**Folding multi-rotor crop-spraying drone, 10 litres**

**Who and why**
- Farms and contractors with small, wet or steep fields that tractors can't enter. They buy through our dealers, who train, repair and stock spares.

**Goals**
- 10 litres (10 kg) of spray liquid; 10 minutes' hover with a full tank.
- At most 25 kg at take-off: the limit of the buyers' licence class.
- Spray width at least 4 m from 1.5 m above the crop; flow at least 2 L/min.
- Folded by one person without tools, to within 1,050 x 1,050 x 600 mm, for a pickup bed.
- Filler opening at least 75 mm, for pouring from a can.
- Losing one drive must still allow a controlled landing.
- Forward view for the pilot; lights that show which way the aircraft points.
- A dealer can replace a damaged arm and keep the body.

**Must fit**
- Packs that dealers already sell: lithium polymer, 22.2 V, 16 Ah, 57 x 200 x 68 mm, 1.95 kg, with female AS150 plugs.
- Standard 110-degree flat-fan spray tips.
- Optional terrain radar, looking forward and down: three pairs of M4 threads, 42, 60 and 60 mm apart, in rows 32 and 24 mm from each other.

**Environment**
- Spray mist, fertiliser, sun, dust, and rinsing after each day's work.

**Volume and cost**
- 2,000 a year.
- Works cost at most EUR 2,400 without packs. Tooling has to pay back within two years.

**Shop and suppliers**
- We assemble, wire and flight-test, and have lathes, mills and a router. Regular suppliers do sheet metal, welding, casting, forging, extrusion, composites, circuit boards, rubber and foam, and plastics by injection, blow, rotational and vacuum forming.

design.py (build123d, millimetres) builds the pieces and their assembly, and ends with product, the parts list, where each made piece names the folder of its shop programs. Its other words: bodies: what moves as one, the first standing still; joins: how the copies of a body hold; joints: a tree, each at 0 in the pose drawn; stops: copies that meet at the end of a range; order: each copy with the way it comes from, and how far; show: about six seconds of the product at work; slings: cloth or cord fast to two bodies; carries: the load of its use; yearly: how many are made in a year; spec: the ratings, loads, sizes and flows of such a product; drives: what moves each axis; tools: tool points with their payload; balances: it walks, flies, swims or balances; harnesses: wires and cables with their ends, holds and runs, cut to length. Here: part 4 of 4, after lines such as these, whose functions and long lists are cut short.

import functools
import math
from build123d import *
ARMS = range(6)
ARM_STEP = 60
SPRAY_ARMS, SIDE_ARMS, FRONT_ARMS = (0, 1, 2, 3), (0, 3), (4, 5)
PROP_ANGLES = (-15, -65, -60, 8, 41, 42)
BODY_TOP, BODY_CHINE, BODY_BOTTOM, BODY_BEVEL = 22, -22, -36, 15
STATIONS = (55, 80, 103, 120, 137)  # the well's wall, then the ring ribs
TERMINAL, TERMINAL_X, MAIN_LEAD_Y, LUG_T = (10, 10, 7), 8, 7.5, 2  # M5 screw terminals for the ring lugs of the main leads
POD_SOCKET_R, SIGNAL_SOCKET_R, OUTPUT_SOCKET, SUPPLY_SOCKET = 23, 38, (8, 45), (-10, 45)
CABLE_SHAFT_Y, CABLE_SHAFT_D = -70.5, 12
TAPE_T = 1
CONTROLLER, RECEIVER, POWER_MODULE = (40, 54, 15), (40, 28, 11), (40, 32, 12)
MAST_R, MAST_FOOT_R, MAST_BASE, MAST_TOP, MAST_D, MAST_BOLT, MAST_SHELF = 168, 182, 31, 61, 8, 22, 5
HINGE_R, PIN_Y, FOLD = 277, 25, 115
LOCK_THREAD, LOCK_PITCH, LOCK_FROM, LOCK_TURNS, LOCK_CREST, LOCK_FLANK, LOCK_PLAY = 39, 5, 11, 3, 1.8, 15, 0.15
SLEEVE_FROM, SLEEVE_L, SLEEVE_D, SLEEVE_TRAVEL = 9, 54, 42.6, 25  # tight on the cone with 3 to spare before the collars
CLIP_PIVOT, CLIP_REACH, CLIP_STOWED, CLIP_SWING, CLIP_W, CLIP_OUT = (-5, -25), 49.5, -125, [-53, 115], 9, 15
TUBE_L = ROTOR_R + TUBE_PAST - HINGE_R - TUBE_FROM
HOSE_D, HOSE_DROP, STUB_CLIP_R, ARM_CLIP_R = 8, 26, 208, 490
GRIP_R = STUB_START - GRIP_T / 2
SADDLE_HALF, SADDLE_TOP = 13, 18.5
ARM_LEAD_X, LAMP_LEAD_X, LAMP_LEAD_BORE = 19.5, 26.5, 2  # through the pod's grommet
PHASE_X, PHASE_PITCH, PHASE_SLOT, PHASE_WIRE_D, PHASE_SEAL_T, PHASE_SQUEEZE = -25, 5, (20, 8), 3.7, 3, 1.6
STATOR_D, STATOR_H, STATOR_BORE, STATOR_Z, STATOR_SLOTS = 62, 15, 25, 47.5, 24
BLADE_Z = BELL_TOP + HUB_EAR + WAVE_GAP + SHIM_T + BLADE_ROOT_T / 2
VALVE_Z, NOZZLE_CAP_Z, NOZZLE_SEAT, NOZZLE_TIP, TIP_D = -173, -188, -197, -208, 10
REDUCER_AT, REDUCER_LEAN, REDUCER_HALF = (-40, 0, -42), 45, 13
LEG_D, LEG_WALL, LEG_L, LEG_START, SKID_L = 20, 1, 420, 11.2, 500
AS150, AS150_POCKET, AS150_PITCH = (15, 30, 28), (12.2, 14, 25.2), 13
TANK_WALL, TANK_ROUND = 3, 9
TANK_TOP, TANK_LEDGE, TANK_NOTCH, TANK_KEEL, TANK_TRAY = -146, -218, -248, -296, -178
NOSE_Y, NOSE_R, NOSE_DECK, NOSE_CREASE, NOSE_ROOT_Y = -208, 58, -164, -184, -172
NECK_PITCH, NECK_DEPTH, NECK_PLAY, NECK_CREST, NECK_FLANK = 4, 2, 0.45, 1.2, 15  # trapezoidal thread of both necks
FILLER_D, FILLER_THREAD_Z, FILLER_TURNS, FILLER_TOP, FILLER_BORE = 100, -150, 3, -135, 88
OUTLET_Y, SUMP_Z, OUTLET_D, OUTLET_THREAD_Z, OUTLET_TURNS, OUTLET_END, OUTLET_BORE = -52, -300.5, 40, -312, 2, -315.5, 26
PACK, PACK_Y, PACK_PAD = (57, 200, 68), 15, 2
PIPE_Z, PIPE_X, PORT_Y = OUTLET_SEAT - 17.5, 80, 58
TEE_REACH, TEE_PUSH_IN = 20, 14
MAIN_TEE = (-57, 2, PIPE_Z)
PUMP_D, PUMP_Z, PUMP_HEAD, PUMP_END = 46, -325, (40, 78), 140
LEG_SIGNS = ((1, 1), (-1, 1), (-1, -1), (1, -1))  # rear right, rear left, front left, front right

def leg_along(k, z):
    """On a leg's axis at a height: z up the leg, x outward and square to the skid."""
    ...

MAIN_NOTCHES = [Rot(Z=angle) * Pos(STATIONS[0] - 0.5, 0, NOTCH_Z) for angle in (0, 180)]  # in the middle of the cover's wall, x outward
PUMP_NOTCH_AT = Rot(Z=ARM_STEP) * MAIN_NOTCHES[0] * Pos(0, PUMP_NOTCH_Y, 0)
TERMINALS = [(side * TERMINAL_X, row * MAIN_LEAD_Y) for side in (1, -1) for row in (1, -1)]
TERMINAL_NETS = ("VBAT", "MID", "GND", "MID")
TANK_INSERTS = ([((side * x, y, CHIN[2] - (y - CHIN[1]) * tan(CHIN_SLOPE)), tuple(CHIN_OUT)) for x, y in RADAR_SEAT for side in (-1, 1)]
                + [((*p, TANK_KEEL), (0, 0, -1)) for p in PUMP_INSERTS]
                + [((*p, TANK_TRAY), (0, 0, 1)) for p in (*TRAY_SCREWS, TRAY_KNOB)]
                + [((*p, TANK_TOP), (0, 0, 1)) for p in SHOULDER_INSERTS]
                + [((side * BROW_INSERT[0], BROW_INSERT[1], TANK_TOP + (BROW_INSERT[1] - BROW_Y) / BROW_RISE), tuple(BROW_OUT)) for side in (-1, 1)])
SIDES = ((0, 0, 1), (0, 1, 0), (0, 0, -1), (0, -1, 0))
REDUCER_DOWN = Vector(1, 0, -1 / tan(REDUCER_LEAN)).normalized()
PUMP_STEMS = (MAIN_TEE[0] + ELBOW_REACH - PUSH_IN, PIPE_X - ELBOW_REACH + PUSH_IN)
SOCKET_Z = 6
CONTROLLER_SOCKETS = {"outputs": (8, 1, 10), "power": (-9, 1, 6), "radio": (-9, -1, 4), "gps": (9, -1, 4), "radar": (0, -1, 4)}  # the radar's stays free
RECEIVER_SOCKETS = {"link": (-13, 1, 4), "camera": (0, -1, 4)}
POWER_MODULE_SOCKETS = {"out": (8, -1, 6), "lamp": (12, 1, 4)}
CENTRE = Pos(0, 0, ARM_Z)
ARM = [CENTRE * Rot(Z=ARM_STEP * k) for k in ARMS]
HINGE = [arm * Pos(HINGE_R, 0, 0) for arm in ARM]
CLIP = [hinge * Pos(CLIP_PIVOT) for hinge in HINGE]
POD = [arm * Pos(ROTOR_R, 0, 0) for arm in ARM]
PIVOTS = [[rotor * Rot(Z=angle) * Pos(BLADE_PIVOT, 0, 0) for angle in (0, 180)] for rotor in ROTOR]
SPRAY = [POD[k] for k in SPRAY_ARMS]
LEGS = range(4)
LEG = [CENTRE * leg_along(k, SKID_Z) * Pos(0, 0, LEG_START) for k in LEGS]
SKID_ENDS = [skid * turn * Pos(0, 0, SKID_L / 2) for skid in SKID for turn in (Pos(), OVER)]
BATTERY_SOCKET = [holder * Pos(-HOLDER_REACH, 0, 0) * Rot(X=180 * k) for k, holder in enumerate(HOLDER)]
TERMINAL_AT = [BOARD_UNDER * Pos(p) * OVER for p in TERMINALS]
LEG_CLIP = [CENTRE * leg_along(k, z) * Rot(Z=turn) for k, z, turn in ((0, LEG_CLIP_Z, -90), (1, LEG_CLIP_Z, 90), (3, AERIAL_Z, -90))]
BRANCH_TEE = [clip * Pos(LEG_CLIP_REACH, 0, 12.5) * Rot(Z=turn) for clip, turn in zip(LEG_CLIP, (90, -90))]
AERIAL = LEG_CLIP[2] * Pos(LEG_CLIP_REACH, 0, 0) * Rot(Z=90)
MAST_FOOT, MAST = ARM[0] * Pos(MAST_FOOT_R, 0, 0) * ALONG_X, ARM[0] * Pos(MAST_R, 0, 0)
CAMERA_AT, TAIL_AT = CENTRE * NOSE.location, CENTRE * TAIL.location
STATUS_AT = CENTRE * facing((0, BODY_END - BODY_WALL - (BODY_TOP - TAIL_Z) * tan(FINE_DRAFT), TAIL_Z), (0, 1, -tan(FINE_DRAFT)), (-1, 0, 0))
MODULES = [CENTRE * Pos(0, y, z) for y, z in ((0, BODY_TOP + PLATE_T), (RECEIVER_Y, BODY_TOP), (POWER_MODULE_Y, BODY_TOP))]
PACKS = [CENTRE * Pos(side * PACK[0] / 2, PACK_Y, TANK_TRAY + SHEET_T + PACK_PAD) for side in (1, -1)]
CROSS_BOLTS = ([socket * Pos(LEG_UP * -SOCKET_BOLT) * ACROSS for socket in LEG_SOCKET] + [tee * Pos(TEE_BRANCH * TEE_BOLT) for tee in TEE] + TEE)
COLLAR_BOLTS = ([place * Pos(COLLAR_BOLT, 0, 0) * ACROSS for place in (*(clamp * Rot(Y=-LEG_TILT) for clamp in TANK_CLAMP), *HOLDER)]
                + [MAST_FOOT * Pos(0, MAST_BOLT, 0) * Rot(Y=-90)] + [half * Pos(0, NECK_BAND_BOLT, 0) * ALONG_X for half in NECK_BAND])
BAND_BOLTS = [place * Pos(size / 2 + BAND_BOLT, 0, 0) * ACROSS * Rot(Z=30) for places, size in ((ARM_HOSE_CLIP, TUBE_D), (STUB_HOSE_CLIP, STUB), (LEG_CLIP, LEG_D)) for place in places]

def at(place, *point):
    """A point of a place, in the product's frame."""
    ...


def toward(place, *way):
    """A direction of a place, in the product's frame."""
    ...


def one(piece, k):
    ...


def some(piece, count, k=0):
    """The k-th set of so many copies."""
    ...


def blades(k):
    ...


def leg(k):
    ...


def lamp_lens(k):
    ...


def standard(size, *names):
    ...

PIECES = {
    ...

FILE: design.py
    **standard("ISO4762 M3x25 thread lock", "Clamp screw"),
    **standard("ISO7380 M3x8", "Canopy screw"),  # none here, as it cracks the canopy; the nylon washer brakes it
    **standard("ISO7380 M3x16", "Camera screw"),
    **standard("ISO4762 M3x16", "Collar bolt", "Band bolt"),
    **standard("ISO4762 M3x35", "Clip bolt", "Cross bolt"),

    **standard("ISO4762 M5x45", "Hinge bolt"),
    **standard("ISO4762 M6x45", "Tank bolt"),
    **standard("ISO10511 M3", "Clip nut", "Cross nut", "Collar nut", "Band nut", "Camera nut"),
    **standard("ISO7040 M5", "Hinge nut"),
    **standard("ISO7040 M6", "Tank nut"),
    **standard("TAPPING 3.5x16", "Cover screw", "Power board screw", "Plate screw", "Socket screw"),
}

ON_ARM = {"Hinge knuckle": 1, "Arm tube": 1, "Tube rivet": 2, "Pod clamp": 1, "Clamp screw": 2, "Controller floor": 1, "Saddle screw": 4, "Controller case": 1, "Case screw": 4, "Thermal pad": 1,
          "Speed controller": 1, "Board screw": 3, "Lamp board": 1, "Motor base": 1, "Motor screw": 4, "Motor stator": 1, "Bearing outer ring": 2,
          "Pod grommet": 1, "Phase grommet": 1, "Case gasket": 1}
ON_SPRAY_ARM = {"Rod root": 1, "Rod screw": 4, "Drop rod": 1, "Nozzle hose": 1, "Hose union": 1, "Nozzle body": 1, "Nozzle cap": 1, "Nozzle tip": 1,
                "Arm hose clip": 1, "Band bolt": 1, "Band nut": 1}
ON_ROTOR = {"Bearing inner ring": 2, "Motor shaft": 1, "Shaft circlip": 1, "Bell cap": 1, "Flux ring": 1, "Rotor magnets": 1, "End ring": 1, "Propeller hub": 1, "Hub plate": 1,
            "Hub screw": 4, "Wave washer": 2, "Blade washer": 4, "Blade bush": 2, "Blade screw": 2}
UNLOCKED = 360 * SLEEVE_TRAVEL / LOCK_PITCH
ABOVE, BELOW = [0, 0, 1], [0, 0, -1]


def copies(counts, k):
    return [copy for piece, count in counts.items() for copy in some(piece, count, k)]


def stowed_propeller(k):
    """The hub across the arm, and both blades along it toward the body."""
    return {f"rotor {k + 1}": (90 + ARM_STEP * k - PROP_ANGLES[k]) % 360, f"blade {k + 1}a": 90, f"blade {k + 1}b": -90}


BODIES, JOINTS, JOINS, STOPS, DRIVES = {"frame": ["Body-1"]}, [], [], [], []
for k in ARMS:
    n, after = k + 1, (k + 1) % len(ARMS)
    BODIES |= {f"arm {n}": copies(ON_ARM | (ON_SPRAY_ARM if k in SPRAY_ARMS else {}), k) + [lamp_lens(k)],
               f"sleeve {n}": [one("Lock sleeve", k)], f"clip {n}": [one("Arm clip", k)],
               f"rotor {n}": copies(ON_ROTOR, k), **{f"blade {n}{side}": [blade] for side, blade in zip("ab", blades(k))}}
    JOINTS += [
        # The arms fold together, each into the room that its neighbour leaves.
        {"name": f"fold {n}", "type": "hinge", "on": "frame", "moves": f"arm {n}", "at": at(HINGE[k], 0, PIN_Y), "axis": ABOVE, "range": [0, FOLD],
         "after": {f"lock {n}": UNLOCKED, f"lock {after + 1}": UNLOCKED, **stowed_propeller(k), **stowed_propeller(after), **stowed_propeller((k + 2) % len(ARMS)),
                   f"fold {after + 1}": 70},
         "holds_by": [one("Lock sleeve", k), one("Hinge root", k)]},  # when straight; folded, it lies in the next arm's clip
        {"name": f"lock {n}", "type": "screw", "on": f"arm {n}", "moves": f"sleeve {n}", "at": at(HINGE[k]), "axis": toward(ARM[k], 1, 0, 0), "pitch": LOCK_PITCH,
         "range": [0, UNLOCKED], "comes_out": True},
        {"name": f"clip {n}", "type": "hinge", "on": "frame", "moves": f"clip {n}", "at": at(CLIP[k]), "axis": ABOVE, "range": CLIP_SWING,
         "holds_by": [one("Arm clip", k), one("Hinge root", k)]},
        {"name": f"rotor {n}", "type": "hinge", "on": f"arm {n}", "moves": f"rotor {n}", "at": at(POD[k], 0, 0, STATOR_Z), "axis": ABOVE},
        *({"name": f"blade {n}{side}", "type": "hinge", "on": f"rotor {n}", "moves": f"blade {n}{side}", "at": at(pivot, 0, 0, BLADE_Z), "axis": ABOVE, "range": [-90, 90],
           "holds_by": pair} for side, pivot, *pair in zip("ab", PIVOTS[k], some("Blade washer", 4, k)[::2], blades(k)))]
    STOPS += [{"joint": f"fold {n}", "at": 0, "between": [one("Hinge knuckle", k), one("Hinge root", k)]}]
    DRIVES += [{"joint": f"rotor {n}", "by": [one("Motor stator", k), one("Rotor magnets", k)], "rated": 1.5, "peak": 3, "speed": 36000}]
    JOINS += [[one(a, k), one(b, k), how] for a, b, how in (
        ("Arm tube", "Hinge knuckle", "glue"), ("Pod clamp", "Arm tube", "clamp"),
        ("Thermal pad", "Controller case", "glue"), ("Motor stator", "Motor base", "glue"), ("Motor shaft", "Bell cap", "press"), ("Flux ring", "Bell cap", "glue"),
        ("Rotor magnets", "Flux ring", "glue"), ("End ring", "Flux ring", "glue"), ("Phase grommet", "Controller case", "press"),
        ("Pod grommet", "Controller floor", "press"), ("Arm grommet", "Arm socket", "press"))]
    JOINS += [[ring_copy, one("Motor base", k), "press"] for ring_copy in some("Bearing outer ring", 2, k)]
    JOINS += [[one("Canopy insert", k), "Body-1", "press"]]  # pushed in hot, so that the nylon flows into its knurl
    JOINS += [["Body-1", one("Arm socket", k), "overmould"]]
    JOINS += [[lamp_lens(k), one("Pod clamp", k), "glue"], [one("Lamp board", k), lamp_lens(k), "glue"]]
for k in SPRAY_ARMS:
    JOINS += [[one("Drop rod", k), one("Rod root", k), "glue"], [one("Arm hose clip", k), one("Arm tube", k), "clamp"]]
    JOINS += [[one("Nozzle hose", k), one(fitting, k), "press"] for fitting in ("Nozzle body", "Hose union")]  # push-in: a toothed collet holds, an O-ring seals
JOINS += [[one("Stub hose clip", n), one("Stub", k), "clamp"] for n, k in enumerate(SIDE_ARMS)]
BODIES |= {"pump shaft": ["Pump shaft-1"], "filler cap": ["Filler cap-1", "Filler seal-1", "Vent valve-1"]}
JOINTS += [{"name": "pump", "type": "hinge", "on": "frame", "moves": "pump shaft", "at": at(CENTRE, 0, PUMP_HEAD[1], PUMP_Z), "axis": [0, 1, 0]},
           {"name": "filler", "type": "screw", "on": "frame", "moves": "filler cap", "at": at(CENTRE, 0, NOSE_Y, FILLER_TOP), "axis": ABOVE, "pitch": NECK_PITCH,
            "range": [0, 4.5 * 360], "comes_out": True}]
DRIVES += [{"joint": "pump", "by": ["Pump case-1", "Pump shaft-1"], "rated": 0.15, "peak": 0.3, "speed": 18000}]
PIPEWORK = ["Outlet elbow-1", "Suction tube-1", "Union elbow-1", "Flow meter-1", "Union elbow-2", "Pump case-1", "Union elbow-3", "Main tee-1"]
TAPED = (("Controller plate-1", "Flight controller-1"), ("Body-1", "Radio receiver-1"), ("Body-1", "Power module-1"))
JOINS += [*([insert, "Tank-1", "press"] for insert in some("Tank insert", len(TANK_INSERTS))),  # set in the mould, where the wall fuses round their knurl
          *([one("Mounting pad", k), other, "glue"] for k, pair in enumerate(TAPED) for other in pair),
          *([one(piece, k), one("Skid", k // 2), "press"] for piece in ("Skid sleeve", "Skid plug") for k in range(4)),
          *([one("Tank clamp", k), leg(k), "clamp"] for k in LEGS), *([one("Plug holder", k), leg(k), "clamp"] for k in (0, 1)),
          *([one("Battery socket", k), one("Plug holder", k), "glue"] for k in (0, 1)),
          *([one("Leg clip", k), other, "clamp"] for k, pair in enumerate(((leg(0), "Branch tee-1"), (leg(1), "Branch tee-2"), (leg(3), "Aerial-1"))) for other in pair),
          *([terminal, "Power board-1", "solder"] for terminal in some("Power terminal", len(TERMINALS))), ["Cover gasket-1", "Body-1", "glue"],
          *([neck, "Tank-1", "weld"] for neck in ("Filler neck-1", "Outlet neck-1")), ["Strainer-1", "Outlet neck-1", "press"],
          ["Tail lens-1", "Body-1", "glue"], ["Status lamp-1", "Body-1", "glue"], ["Mast foot-1", "Stub-1", "clamp"], ["GPS receiver-1", "Mast-1", "glue"],
          ["Vent valve-1", "Filler cap-1", "snap"], ["Filler seal-1", "Filler cap-1", "press"], *([one("Battery pad", k), one("Battery", k), "glue"] for k in (0, 1)),
          *([strap, strapped, "tie"] for strap in some("Battery strap", 2)
            for strapped in ("Battery plate-1", *some("Battery", 2))),  # drawn tight through its buckle, and shut by hook and loop
          *([a, b, "press"] for a, b in zip(PIPEWORK, PIPEWORK[1:]))]  # push-in, as at the nozzles


def put(what, way=None, travel=30, **more):
    return {"put": [what] if isinstance(what, str) else what, **({"from": way, "travel": travel} if way else {}), **more}


def group(name, *steps):
    return {"group": name, "steps": list(steps)}


def bolted(kind, places, k):
    return [put(one(f"{kind} bolt", k), toward(places[k], 0, 0, 1), 36), put(one(f"{kind} nut", k), toward(places[k], 0, 0, -1), 10)]


def arm_steps(k):
    """Motor, pod and arm, each built on the bench. The bell is balanced by drilling its cap, and the pod is run up and spray-tested with its lead before it goes on the arm."""
    my, n, out, inward = functools.partial(one, k=k), k + 1, toward(ARM[k], 1, 0, 0), toward(ARM[k], -1, 0, 0)
    bearings = [[one("Bearing outer ring", 2 * k + b), one("Bearing inner ring", 2 * k + b)] for b in (0, 1)]
    return [
        group(f"bell {n}", put(my("Bell cap")), put(my("Motor shaft"), ABOVE, 35), put(my("Flux ring"), BELOW), put(my("Rotor magnets"), BELOW), put(my("End ring"), BELOW)),
        group(f"motor {n}", put(my("Motor base")), put(my("Motor stator"), ABOVE), put(bearings[0], BELOW), put(bearings[1], ABOVE), put(f"@bell {n}", ABOVE, 35),
              put(my("Shaft circlip"), BELOW, 10), put(my("Controller case"), BELOW), put(some("Motor screw", 4, k), BELOW), put(my("Phase grommet"), BELOW),
              put(my("Thermal pad"), BELOW), put(my("Speed controller"), BELOW), put(some("Board screw", 3, k), BELOW)),
        group(f"lamp {n}", put(lamp_lens(k)), put(my("Lamp board"), inward)),
        group(f"floor {n}", put(my("Controller floor")), put(my("Pod grommet"), ABOVE, 10)),
        group(f"pod {n}", put(my("Pod clamp")), put(f"@floor {n}", ABOVE), put(some("Saddle screw", 4, k), ABOVE), put(my("Case gasket"), ABOVE), put(f"@motor {n}", ABOVE),
              put(some("Case screw", 4, k), BELOW, 10), put(f"@lamp {n}", out)),
        group(f"outer arm {n}", put(my("Hinge knuckle")), put(my("Arm tube"), out, 60),
              *(put(rivet, toward(ARM[k], *way), 10) for rivet, way in zip(some("Tube rivet", 2, k), SIDES[1::2]))),
        group(f"arm {n}", put(my("Stub")), *([put("@mast", out, 110), *bolted("Collar", COLLAR_BOLTS, 6)] if k == 0 else []),
              *(step for s, side_arm in enumerate(SIDE_ARMS) if side_arm == k for step in (put(one("Stub hose clip", s), out, 80), *bolted("Band", BAND_BOLTS, 4 + s))),
              put(my("Hinge root"), out, 60),
              *(put(some("Hinge screw", 2, 4 * k + s), toward(ARM[k], *way), 10) for s, way in enumerate(SIDES)),
              put(f"@outer arm {n}", out, 50), put(my("Hinge bolt"), ABOVE, 50), put(my("Hinge nut"), BELOW, 10),
              put(my("Lock sleeve"), path=[[v * travel for v in out] for travel in (SLEEVE_TRAVEL, TUBE_L + 10)], lead=LOCK_PITCH, at=at(HINGE[k])),
              put(my("Arm clip"), toward(ARM[k], 0, -1, 0)), put(my("Clip bolt"), ABOVE, 40), put(my("Clip nut"), BELOW, 10),
              *([put(my("Arm hose clip"), out, 240), *bolted("Band", BAND_BOLTS, k)] if k in SPRAY_ARMS else []),
              put(f"@pod {n}", out, 50), put(some("Clamp screw", 2, k), toward(ARM[k], 0, 1, 0)), put(my("Arm grommet"), inward, 10))]


def nozzle_steps(k):
    my = functools.partial(one, k=k)
    return [group(f"nozzle {k + 1}", put(my("Drop rod")), put(my("Nozzle hose"), in_place="threaded"), put(my("Rod root"), ABOVE, 40),
                  put([my("Nozzle body"), my("Nozzle cap"), my("Nozzle tip")], BELOW), put(my("Hose union"), toward(SPRAY[k], *-REDUCER_DOWN), 15)),
            put(f"@nozzle {k + 1}", BELOW), *(put(screw, BELOW, 12) for screw in some("Rod screw", 4, k))]


def propeller_steps(k):
    shims = some("Blade washer", 4, k)
    return [group(f"propeller {k + 1}", put(one("Propeller hub", k)),
                  *(put(pair, ABOVE) for pair in (some("Blade bush", 2, k), some("Wave washer", 2, k), shims[::2], blades(k), shims[1::2])),
                  put(one("Hub plate", k), ABOVE), put(some("Blade screw", 2, k), ABOVE)),
            put(f"@propeller {k + 1}", ABOVE), put(some("Hub screw", 4, k), ABOVE)]


FORE, AFT, RIGHT, LEFT = [0, -1, 0], [0, 1, 0], [1, 0, 0], [-1, 0, 0]
DOWN_LEG = [toward(place, 0, 0, -1) for place in LEG]
ORDER = [
    put(some("Arm socket", 6)), put("Body-1", ABOVE, 60),  # the body is moulded over them
    put(some("Canopy insert", 6), ABOVE), put("Deck grommet-1", ABOVE), put("Tail lens-1", AFT), put("Status lamp-1", path=[[0, -4, 0], [0, 0, 30]]),
    group("camera", put(["Camera-1", *some("Headlamp", 2)]), put("Camera seal-1", AFT, 10)), put("@camera", FORE),
    *(put(pair, toward(CAMERA_AT, 0, 0, 1)) for pair in (some("Sealing washer", 2, 3), some("Camera screw", 2))),
    put(some("Camera nut", 2), path=[[9 * v for v in toward(CAMERA_AT, 0, 0, -1)], [0, 0, 40]]),
    group("power board", put("Power board-1"), put(some("Power terminal", 4), BELOW)), put("@power board", BELOW, 40), put(some("Power board screw", 4), BELOW),
    put("Cover gasket-1", BELOW),
    put(some("Leg socket", 4), BELOW), put(some("Socket screw", 16), BELOW, 15),
    *(step for k in LEGS for step in (put(leg(k), DOWN_LEG[k], 90), *bolted("Cross", CROSS_BOLTS, k))),
    *(step for k in (0, 1) for step in (put(one("Plug holder", k), DOWN_LEG[k], 340), *bolted("Collar", COLLAR_BOLTS, 4 + k), put(one("Battery socket", k), toward(BATTERY_SOCKET[k], 0, 1, 0)))),
    put(some("Cover grommet", 2), BELOW), put(some("Terminal screw", 4), BELOW),
    *(step for c, (k, carried, way) in enumerate(((0, "Branch tee-1", ABOVE), (1, "Branch tee-2", ABOVE), (3, "Aerial-1", BELOW)))
      for step in (group(f"leg clip {c + 1}", put(one("Leg clip", c)), put(carried, toward(LEG_CLIP[c], *way), 20)), put(f"@leg clip {c + 1}", DOWN_LEG[k], 380),
                   *bolted("Band", BAND_BOLTS, 6 + c))),
    *(step for k in LEGS for step in (put(one("Tank clamp", k), DOWN_LEG[k], 230), put(one("Skid tee", k), DOWN_LEG[k], 40), *bolted("Cross", CROSS_BOLTS, 4 + k))),
    put(some("Skid", 2), AFT, 370), *(step for k in LEGS for step in bolted("Cross", CROSS_BOLTS, 8 + k)),
    *(put(one(piece, k), toward(end, 0, 0, 1), 150) for piece in ("Skid sleeve", "Skid plug") for k, end in enumerate(SKID_ENDS)),
    group("mast", put("Mast foot-1"), put("Mast-1", ABOVE), put("Mast screw-1", BELOW, 10)),
    *(step for k in ARMS for step in (*arm_steps(k), put(one("Root cap", k), toward(ARM[k], 1, 0, 0)), put(f"@arm {k + 1}", toward(ARM[k], 1, 0, 0), 90),
                                      put(some("Root screw", 2, 2 * k), ABOVE), put(some("Root screw", 2, 2 * k + 1), BELOW))),
    group("pump", put(["Pump case-1", "Pump shaft-1"]), put("Pump plate-1", ABOVE), put(some("Pump screw", 4), BELOW, 10), put("Union elbow-3", LEFT), put("Main tee-1", FORE)),
    group("meter", put("Flow meter-1"), put("Union elbow-1", FORE), put("Union elbow-2", AFT)),
    group("filler", put("Filler cap-1"), put("Filler seal-1", BELOW), put("Vent valve-1", ABOVE)),
    group("tank", put("Tank-1"), *(put(one("Tank insert", k), list(out), 12) for k, (_, out) in enumerate(TANK_INSERTS)),  # they come out of the mould with it
          put("Filler neck-1", ABOVE), put("Outlet neck-1", BELOW),
          put("Strainer-1", BELOW, 35), put("Outlet seal-1", BELOW), put("Outlet cap-1", BELOW, 4 * NECK_PITCH, lead=NECK_PITCH, at=at(CENTRE, 0, OUTLET_Y, OUTLET_END)),
          put("Outlet elbow-1", BELOW), put("Suction tube-1", RIGHT), put("@pump", BELOW), put(some("Pump screw", 4, 1), BELOW, 10), put("@meter", RIGHT),
          put("@filler", ABOVE, 5 * NECK_PITCH, lead=NECK_PITCH, at=at(CENTRE, 0, NOSE_Y, FILLER_TOP)), put("Tether-1", in_place="threaded"),
          put("Neck band-1", RIGHT, 60), put("Neck band-2", LEFT, 60), *bolted("Collar", COLLAR_BOLTS, 7), *bolted("Collar", COLLAR_BOLTS, 8),
          put("Battery plate-1", ABOVE, 40), put([*some("Tray screw", 2), "Thumb screw-1"], ABOVE)),
    put("@tank", BELOW, 300), put(some("Tank washer", 4), BELOW), put(some("Tank bolt", 4), BELOW, 50),
    *(put(one("Tank nut", k), path=[[0, 0, 10], [0, -20 * sy, 0], [60 * sx, 0, 0]]) for k, (sx, sy) in enumerate(LEG_SIGNS)),
    *(step for k in LEGS for step in bolted("Collar", COLLAR_BOLTS, k)),  # only now, when the tank has drawn its clamps to their height and angle
    put("Pump grommet-1", BELOW), put("Bottom cover-1", path=[[0, 0, -16], [0, -240, 0]]),
    *(put(some("Cover screw", 2, n), path=[[0, 0, -30], [0, way, 0]]) for n, way in enumerate((260, -260))),
    *(step for k in SPRAY_ARMS for step in nozzle_steps(k)),
    put("Controller plate-1", ABOVE), put(some("Plate screw", 4), ABOVE), put(some("Mounting pad", 3), ABOVE), put(["Flight controller-1", "Radio receiver-1", "Power module-1"], ABOVE),
    put("Canopy gasket-1", ABOVE), put("Canopy-1", path=[[0, 0, 22], [-14, 0, 0], [0, 0, 40]]), put(some("Sealing washer", 6), ABOVE),
    put(some("Canopy screw", 6), ABOVE, 50), put("GPS receiver-1", ABOVE),
    *(step for k in ARMS for step in propeller_steps(k)),
    *(step for k in (0, 1) for step in (group(f"pack {k + 1}", put(one("Battery", k)), put(one("Battery pad", k), BELOW, 10)), put(f"@pack {k + 1}", path=[[0, 0, 14], [0, 340, 0]]))),
    put(some("Battery strap", 2), in_place="threaded")]


# Supply and signals
#   44.4 V, 71 A in loaded hover (for seconds: 192 A at twice the weight, 288 A at full throttle): two 6S packs, each by an anti-spark AS150 and two
#   AWG6 main leads to screw terminals on the power board, which puts them in series. Pulling either plug cuts all drives.
#     Each pod, 11.5 A (32 and 48 A for seconds) behind a 40 A fuse, which bears 48 A for minutes: AWG12 silicone arm lead to its speed controller,
#       which drives the motor's three phases and senses the rotor's angle from them. Its throttle pair is isolated from the motor's return.
#     Pump, 1.4 A behind a 3 A fuse: pump lead, to the controller inside the pump.
#     Power module, 0.4 A behind a 2 A fuse: module lead.
#   12 V, 0.1 A in each pod, from its speed controller: gate drivers, and the lamp by the lamp lead.
#   5 V, 3 A from the power module: flight controller and status lamp; from the controller on to GPS receiver, radio receiver, camera and flow meter.
#   Six throttles, the pump's command and the meter's pulses pass between controller and power board in the output lead. The radio disarms the motors.

def end_on(copy, by, place, point, out, row=None, **more):
    return {"on": copy, "by": by, "at": at(place, *point), "out": toward(place, *out), **({"row": toward(place, *row)} if row else {}), **more}


def hold(place, point, along, **by):
    return {**by, "at": at(place, *point), "along": toward(place, *along)}


def led(place, *points):
    return [at(place, *point) for point in points]


def on_power_board(ref, **more):
    return {"board": "Power board-1", "ref": ref, **more}


def socket_of(k, name):
    copy, size, sockets = (("Flight controller-1", CONTROLLER, CONTROLLER_SOCKETS), ("Radio receiver-1", RECEIVER, RECEIVER_SOCKETS), ("Power module-1", POWER_MODULE, POWER_MODULE_SOCKETS))[k]
    x, side, pins = sockets[name]
    return end_on(copy, f"JST GH {pins}", MODULES[k], (x, side * size[1] / 2, TAPE_T + SOCKET_Z), (0, side, 0), (1, 0, 0), keyed="labelled")


def lead(name, after, a, b, length, points, wires, cover=None, **holds):
    """Wires (net, size and colour, amps) from each pin of one end to the same pin of the other."""
    return {"name": name, "after": after, "ends": {"a": a, "b": b}, "holds": holds, "runs": [{"via": ["a", length, *points, "b"], **({"cover": cover} if cover else {})}],
            "wires": [[net, f"a.{n}", f"b.{n}", size, amps] for n, (net, size, amps) in enumerate(wires, 1)]}


def line(name, after, kind, d, a, b, via, holds=None, **more):
    """A ready-made cable or a hose."""
    return {"name": name, "after": after, "ends": {"a": a, "b": b}, "holds": holds or {}, "runs": [["a", *via, "b"]], "cables": [{"kind": kind, "d": d, "from": "a", "to": "b", **more}]}


def hose(name, a, b, via, holds=None):
    return line(name, "Rod screw-16", "clear PU hose 8x5", HOSE_D, a, b, via, holds, finish="clear")


def in_deck(x):
    """Silicone sealant fills the deck's grommet, and takes the pull off the plugs inside."""
    return hold(CENTRE, (x, CABLE_SHAFT_Y, BODY_TOP + 1), BELOW, by="glue", on="Deck grommet-1")


def four_way(first, second, amps):
    return [("+5V", "AWG28 red", amps), (first, "AWG28 yellow", 0.02), (second, "AWG28 white", 0.02), ("GND", "AWG28 black", amps)]


FORK_R = 66
ARM_SLACK = [(10 * n, 0, 8 * math.sin(math.radians(45 * (n - 3)))) for n in range(3, 42)]  # the slack for the fold lies in the tube, in upright waves


def pod_harnesses(k):
    """The leads are soldered to the bare controller. Their free ends are threaded through grommet and arm, and then take their plugs."""
    n, esc = k + 1, one("Speed controller", k)
    later = {"after": f"@arm {n}", "fitted_in_place": True, "keyed": "each lies at its own arm"}
    gland = lambda x, way: hold(POD[k], (x, 0, SADDLE_TOP + 0.5), way, by=one("Pod grommet", k))
    return [
        {"name": f"Arm lead {n}", "after": f"@arm {n}",
         "ends": {"power": on_power_board(f"J{10 + n}", **later), "throttle": on_power_board(f"J{20 + n}", **later),
                  "pod": {"board": esc, "ref": "J1", "after": esc}},
         "holds": {"fork": hold(ARM[k], (FORK_R, 0, 0), (1, 0, 0)), "root": hold(ARM[k], (GRIP_R, 0, 0), (1, 0, 0), by=one("Arm grommet", k)), "tip": gland(ARM_LEAD_X, ABOVE)},
         "runs": [["power", 64, *led(ARM[k], (36, 0, 12)), "fork"], ["throttle", 45, *led(ARM[k], (46, 0, -6)), "fork"],
                  {"via": ["fork", GRIP_R - FORK_R, "root", 678, *led(HINGE[k], (-100, 5, 0), (-50, 6, 0), (0, 6, 0), *ARM_SLACK), *led(POD[k], (0, 0, -6), (14, 0, 3)), "tip"],
                   "cover": "braid"}, ["tip", 15, "pod"]],
         "wires": [[f"POD{n}>VBAT", "power.2", "pod.1", "AWG12 silicone red", 11.5], ["GND", "power.1", "pod.2", "AWG12 silicone black", 11.5],
                   [f"M{n}>THROTTLE", "throttle.1", "pod.3", "AWG26 silicone white", 0.01], ["GND>RETURN", "throttle.2", "pod.4", "AWG26 silicone black", 0.01]]},
        lead(f"Motor lead {n}", esc, {"board": esc, "ref": "J2"},
             end_on(one("Motor stator", k), "lead", POD[k], (PHASE_X, 0, STATOR_Z - 2), BELOW, (0, 1, 0), pitch=PHASE_PITCH), 8, [],
             [(phase, "AWG14 silicone black", 18.5) for phase in "UVW"]),
        lead(f"Lamp lead {n}", f"@motor {n}", {"board": esc, "ref": "J3", "after": esc}, {"board": one("Lamp board", k), "ref": "J1", "fitted_in_place": True}, 16,
             ["gland", 65, *led(POD[k], (LAMP_LEAD_X + 1, 9, 4), (LAMP_LEAD_X + 1, 3, -10), (LAMP_LEAD_X, -7, -4))],
             [("+12V", "AWG26 silicone red", 0.05), ("GND", "AWG26 silicone black", 0.05)], gland=gland(LAMP_LEAD_X, BELOW))]


def arm_hose(k):
    """The side arms take the top port of their branch tee, the rear arms its side port."""
    left, side = k // 2, -1 if k // 2 else 1
    holds = {"arm": hold(ARM[k], (ARM_CLIP_R, 0, -HOSE_DROP), (1, 0, 0), by=one("Arm hose clip", k))}
    if k in SIDE_ARMS:
        holds["stub"] = hold(ARM[k], (STUB_CLIP_R, 0, -HOSE_DROP), (1, 0, 0), by=one("Stub hose clip", left))
        port, via = (0, 0, 1), [165, *led(CENTRE, (side * 100, 12, -68), (side * 130, 2, -46)), "stub", 315, *led(ARM[k], (350, 0, -56))]
    else:
        port, via = (1, 0, 0), [480, *led(CENTRE, (side * 165, 70, -102), (side * 175, 160, -88), (side * 195, 320, -42))]
    return hose(f"Arm hose {k + 1}", end_on(one("Branch tee", left), "fitting", BRANCH_TEE[left], Vector(port) * TEE_REACH, port),
                end_on(one("Hose union", k), "fitting", SPRAY[k], Vector(REDUCER_AT) - REDUCER_DOWN * REDUCER_HALF, -REDUCER_DOWN), [*via, "arm", 175, *led(POD[k], (-90, 0, -21))], holds)


MAIN_WIRE = "AWG6 silicone"


def main_lead(n):
    """One pole of a battery socket. On the bench it is soldered to the socket, drawn through the grommet and given its lug."""
    k, side, (_, y) = n // 2, -1 if n // 2 else 1, TERMINALS[n]
    plus, out = side * y > 0, (side, 0, 0)
    return lead(f"Main lead {n + 1}", "Cover grommet-2", end_on(one("Power terminal", n), "ring M5", TERMINAL_AT[n], (0, 0, TERMINAL[2]), out, (0, 0, 1)),
                end_on(one("Battery socket", k), "solder", BATTERY_SOCKET[k], (0, -AS150[1] / 2, AS150_PITCH / (2 if plus else -2)), (0, -1, 0)), 36,
                ["wall", 98 if y > 0 else 118, *led(CENTRE, (side * 82, y - 4, -70))], [(TERMINAL_NETS[n], f"{MAIN_WIRE} {'red' if plus else 'black'}", 71)], "braid",
                wall=hold(CENTRE * MAIN_NOTCHES[k], (0, side * y, 0), (1, 0, 0), by=one("Cover grommet", k)))


FEED_HOSES = [[(25, 2, -354), (75, 2, -361), (120, 10, -332), (146, 20, -270), (142, 32, -210)], [(-115, 2, -326), (-162, 10, -278), (-188, 20, -222), (-150, 28, -180)]]
HARNESSES = [
    *(main_lead(n) for n in range(len(TERMINALS))),
    *(lead(f"Battery lead {k + 1}", "Battery strap-2", end_on(one("Battery", k), "lead", PACKS[k], (-10 * side, PACK[1] / 2, PACK[2] - 22), (0, 1, 0), (0, 0, 1), pitch=8),
           end_on(one("Battery socket", k), "AS150", BATTERY_SOCKET[k], (0, AS150[1] / 2, 0), (0, 1, 0), (0, 0, 1), keyed="the packs are alike, and each reaches only its own side"),
           150, led(CENTRE, (side * 50, 150, -116)),
           [(minus, f"{MAIN_WIRE} black", 71), (plus, f"{MAIN_WIRE} red", 71)]) for k, (side, minus, plus) in enumerate(((1, "MID", "VBAT"), (-1, "GND", "MID")))),
    *(harness for k in ARMS for harness in pod_harnesses(k)),
    {"name": "Pump lead", "after": "Pump grommet-1",
     "ends": {"board": on_power_board("J4", fitted_in_place=True),
              "pump": end_on("Pump case-1", "lead", CENTRE, (PUMP_D / 2 - 0.5, PUMP_END - 22, PUMP_Z), (1, 0, 0), (0, 1, 0), pitch=2),
              "meter": end_on("Flow meter-1", "lead", CENTRE, (PIPE_X, (OUTLET_Y + PORT_Y) / 2, PIPE_Z + 15), ABOVE, (0, 1, 0), pitch=1.5)},
     "holds": {"cover": hold(CENTRE * PUMP_NOTCH_AT, (0, 0, 0), (1, 0, 0), by="Pump grommet-1"),
               **{name: hold(CENTRE * leg_along(0, z), (0, LEG_D / 2 + 2.6, 0), (0, 0, -1), tie=leg(0)) for name, z in (("leg", -116), ("knee", -184))},
               "fork": hold(CENTRE, (135, 70, -282), (-2, 0, -1))},
     "runs": [["board", 26, "cover"],
              {"via": ["cover", 125, *led(CENTRE, (52, 66, -48), (88, 68, -78)), "leg", 72, "knee", 150, *led(CENTRE, (165, 78, -222), (160, 74, -258)), "fork"], "cover": "braid"},
              {"via": ["fork", 140, *led(CENTRE, (70, 105, -314)), "pump"], "cover": "braid"}, {"via": ["fork", 110, *led(CENTRE, (95, 35, -300)), "meter"], "cover": "braid"}],
     "wires": [["VPUMP", "board.6", "pump.1", "AWG22 silicone red", 1.4], ["GND", "board.5", "pump.2", "AWG22 silicone black", 1.4], ["PUMP", "board.4", "pump.3", "AWG26 silicone white", 0.01],
               ["GND", "board.3", "meter.1", "AWG26 silicone black", 0.02], ["FLOW", "board.2", "meter.2", "AWG26 silicone yellow", 0.01], ["METER", "board.1", "meter.3", "AWG26 silicone red", 0.02]]},
    *(hose(f"Feed hose {k + 1}", end_on("Main tee-1", "fitting", CENTRE * Pos(MAIN_TEE), (side * TEE_REACH, 0, 0), (side, 0, 0)),
           end_on(one("Branch tee", k), "fitting", BRANCH_TEE[k], (0, 0, -TEE_REACH), BELOW), [length, *led(CENTRE, *FEED_HOSES[k])]) for k, (side, length) in enumerate(((1, 385), (-1, 305)))),
    *(arm_hose(k) for k in SPRAY_ARMS),
    lead("Output lead", "Flight controller-1", on_power_board("J2", after="Rod screw-16"), socket_of(0, "outputs"), 70, led(CENTRE, (*OUTPUT_SOCKET, 22)),
         [*((net, "AWG28 white", 0.01) for net in (*(f"M{k + 1}" for k in ARMS), "PUMP", "FLOW")), ("METER", "AWG28 red", 0.02), ("GND", "AWG28 black", 0.05)]),
    lead("Module lead", "Power module-1", on_power_board("J3", after="Rod screw-16"),
         end_on("Power module-1", "lead", MODULES[2], (-14, -POWER_MODULE[1] / 2, TAPE_T + SOCKET_Z), (0, -1, 0), (-1, 0, 0), pitch=2), 85, led(CENTRE, (-13, 50, 24), (-14, 68, 33)),
         [("GND", "AWG22 silicone black", 0.4), ("VMODULE", "AWG22 silicone red", 0.4)]),
    lead("Controller supply", "Power module-1", socket_of(2, "out"), socket_of(0, "power"), 65, led(CENTRE, (0, 58, 38)),
         [("+5V", "AWG26 red", 0.8), ("+5V", "AWG26 red", 0.8), ("CAN_H", "AWG28 yellow", 0.02), ("CAN_L", "AWG28 white", 0.02), ("GND", "AWG26 black", 0.8), ("GND", "AWG26 black", 0.8)], "twisted"),
    lead("Status lead", "Power module-1", socket_of(2, "lamp"), end_on("Status lamp-1", "lead", STATUS_AT, (6, -4, -7), BELOW, (-1, 0, 0), pitch=1.2), 45, led(CENTRE, (0, 138, 14)),
         four_way("CAN_H", "CAN_L", 0.1), "twisted"),
    lead("Radio lead", "Radio receiver-1", socket_of(0, "radio"), socket_of(1, "link"), 65, led(CENTRE, (-13, -60, 36)), four_way("TX>RX", "RX>TX", 0.9), "twisted"),
    lead("Camera lead", "Radio receiver-1", socket_of(1, "camera"), end_on("Camera-1", "lead", CAMERA_AT, (0, 0, 0), BELOW, (1, 0, 0), pitch=1.2), 55, led(CENTRE, (0, -141, 12)),
         four_way("VIDEO+", "VIDEO-", 0.5), "twisted"),
    line("GPS lead", "Flight controller-1", "4x0.08 CAN cable", 2.6, socket_of(0, "gps"), end_on("GPS receiver-1", "lead", MAST, (0, -11, MAST_TOP), BELOW),
         [58, *led(CENTRE, (4, -56, 40)), "deck", 105, *led(CENTRE, (0, CABLE_SHAFT_Y, -25), (30, -80, -42)), "belly", 210, *led(CENTRE, (110, -84, -42), (146, -58, -14), (162, -26, 14)), "mast", 22],
         {"deck": in_deck(-2.6), "belly": hold(ARM[5], (STATIONS[1] + 10, 0, BODY_BOTTOM - 1.4), (0.5, 0.87, 0), by="tape", on="Body-1"),
          "mast": hold(MAST, (0, -MAST_D / 2 - 1.5, MAST_BASE + 10), ABOVE, tie="Mast-1", after="GPS receiver-1")}, amps=0.1),
    line("Aerial lead", "Radio receiver-1", "coax", 1.13, end_on("Radio receiver-1", "U.FL", MODULES[1], (10, 8, TAPE_T + RECEIVER[2]), ABOVE, exit=AFT),
         end_on("Aerial-1", "lead", AERIAL, (0, 0, 11), ABOVE), [40, *led(CENTRE, (5, -80, 35)), "deck", 170, *led(CENTRE, (4, CABLE_SHAFT_Y + 2, -28), (40, -70, -46), (78, -70, -52))],
         {"deck": in_deck(3.3)}),
]

HOVER = {f"rotor {k + 1}": -1 if k % 2 else 1 for k in ARMS}
STOWED = {joint: angle for k in ARMS for joint, angle in stowed_propeller(k).items()}
product = {
    "name": "Agricultural spraying hexacopter drone, 10 litres",
    "yearly": 2000,
    "pieces": PIECES,
    "bodies": BODIES,
    "joins": JOINS,
    "joints": JOINTS,
    "stops": STOPS,
    "drives": DRIVES,
    "slings": [["Tether-1", "frame", "filler cap"]],
    "tools": [{"on": "Tank-1", "at": at(CENTRE, 0, 0, TANK_KEEL + TANK_WALL), "payload_kg": 10}],
    "balances": True,
    "carries": [{"on": ["Tank-1"], "newtons": 100}],
    "harnesses": HARNESSES,
    "order": ORDER,
    "show": [{"light": True, "seconds": 0.5},
             {"move": {**{joint: STOWED[joint] + 1800 * way for joint, way in HOVER.items()}, "pump": 1800}, "seconds": 3.5, "steady": True},
             {"move": {**{joint: angle for joint, angle in STOWED.items() if joint not in HOVER}, **{f"lock {k + 1}": UNLOCKED for k in ARMS}}, "seconds": 1.5},
             {"move": {f"fold {k + 1}": FOLD for k in ARMS}, "seconds": 2}],
    "spec": {"grams": 14500, "volts": 44.4, "watts": 3150, "run_hours": 0.17, "use": "outdoor", "rpm": 3800,  # dry mass with both packs: the budget, 24.5 kg less the liquid; pieces and wiring add up to about 16.2 kg
             "flows": [{"of": "water", "bar": 0.03, "in": at(CENTRE, 0, OUTLET_Y, TANK_KEEL + 15), "out": at(CENTRE, PUMP_STEMS[1] - 2, PORT_Y, PIPE_Z), "bore": 2.5},
                       {"of": "water", "bar": 5, "in": at(CENTRE, PUMP_STEMS[0] + 2, PORT_Y, PIPE_Z), "out": at(CENTRE * Pos(MAIN_TEE), TEE_REACH - 2, 0, 0), "bore": 5},
                       {"of": "water", "bar": 5, "in": at(SPRAY[0], Vector(REDUCER_AT) - REDUCER_DOWN * (REDUCER_HALF - 2)), "out": at(SPRAY[0], 0, 0, NOZZLE_TIP + 4), "bore": 3}]},
}
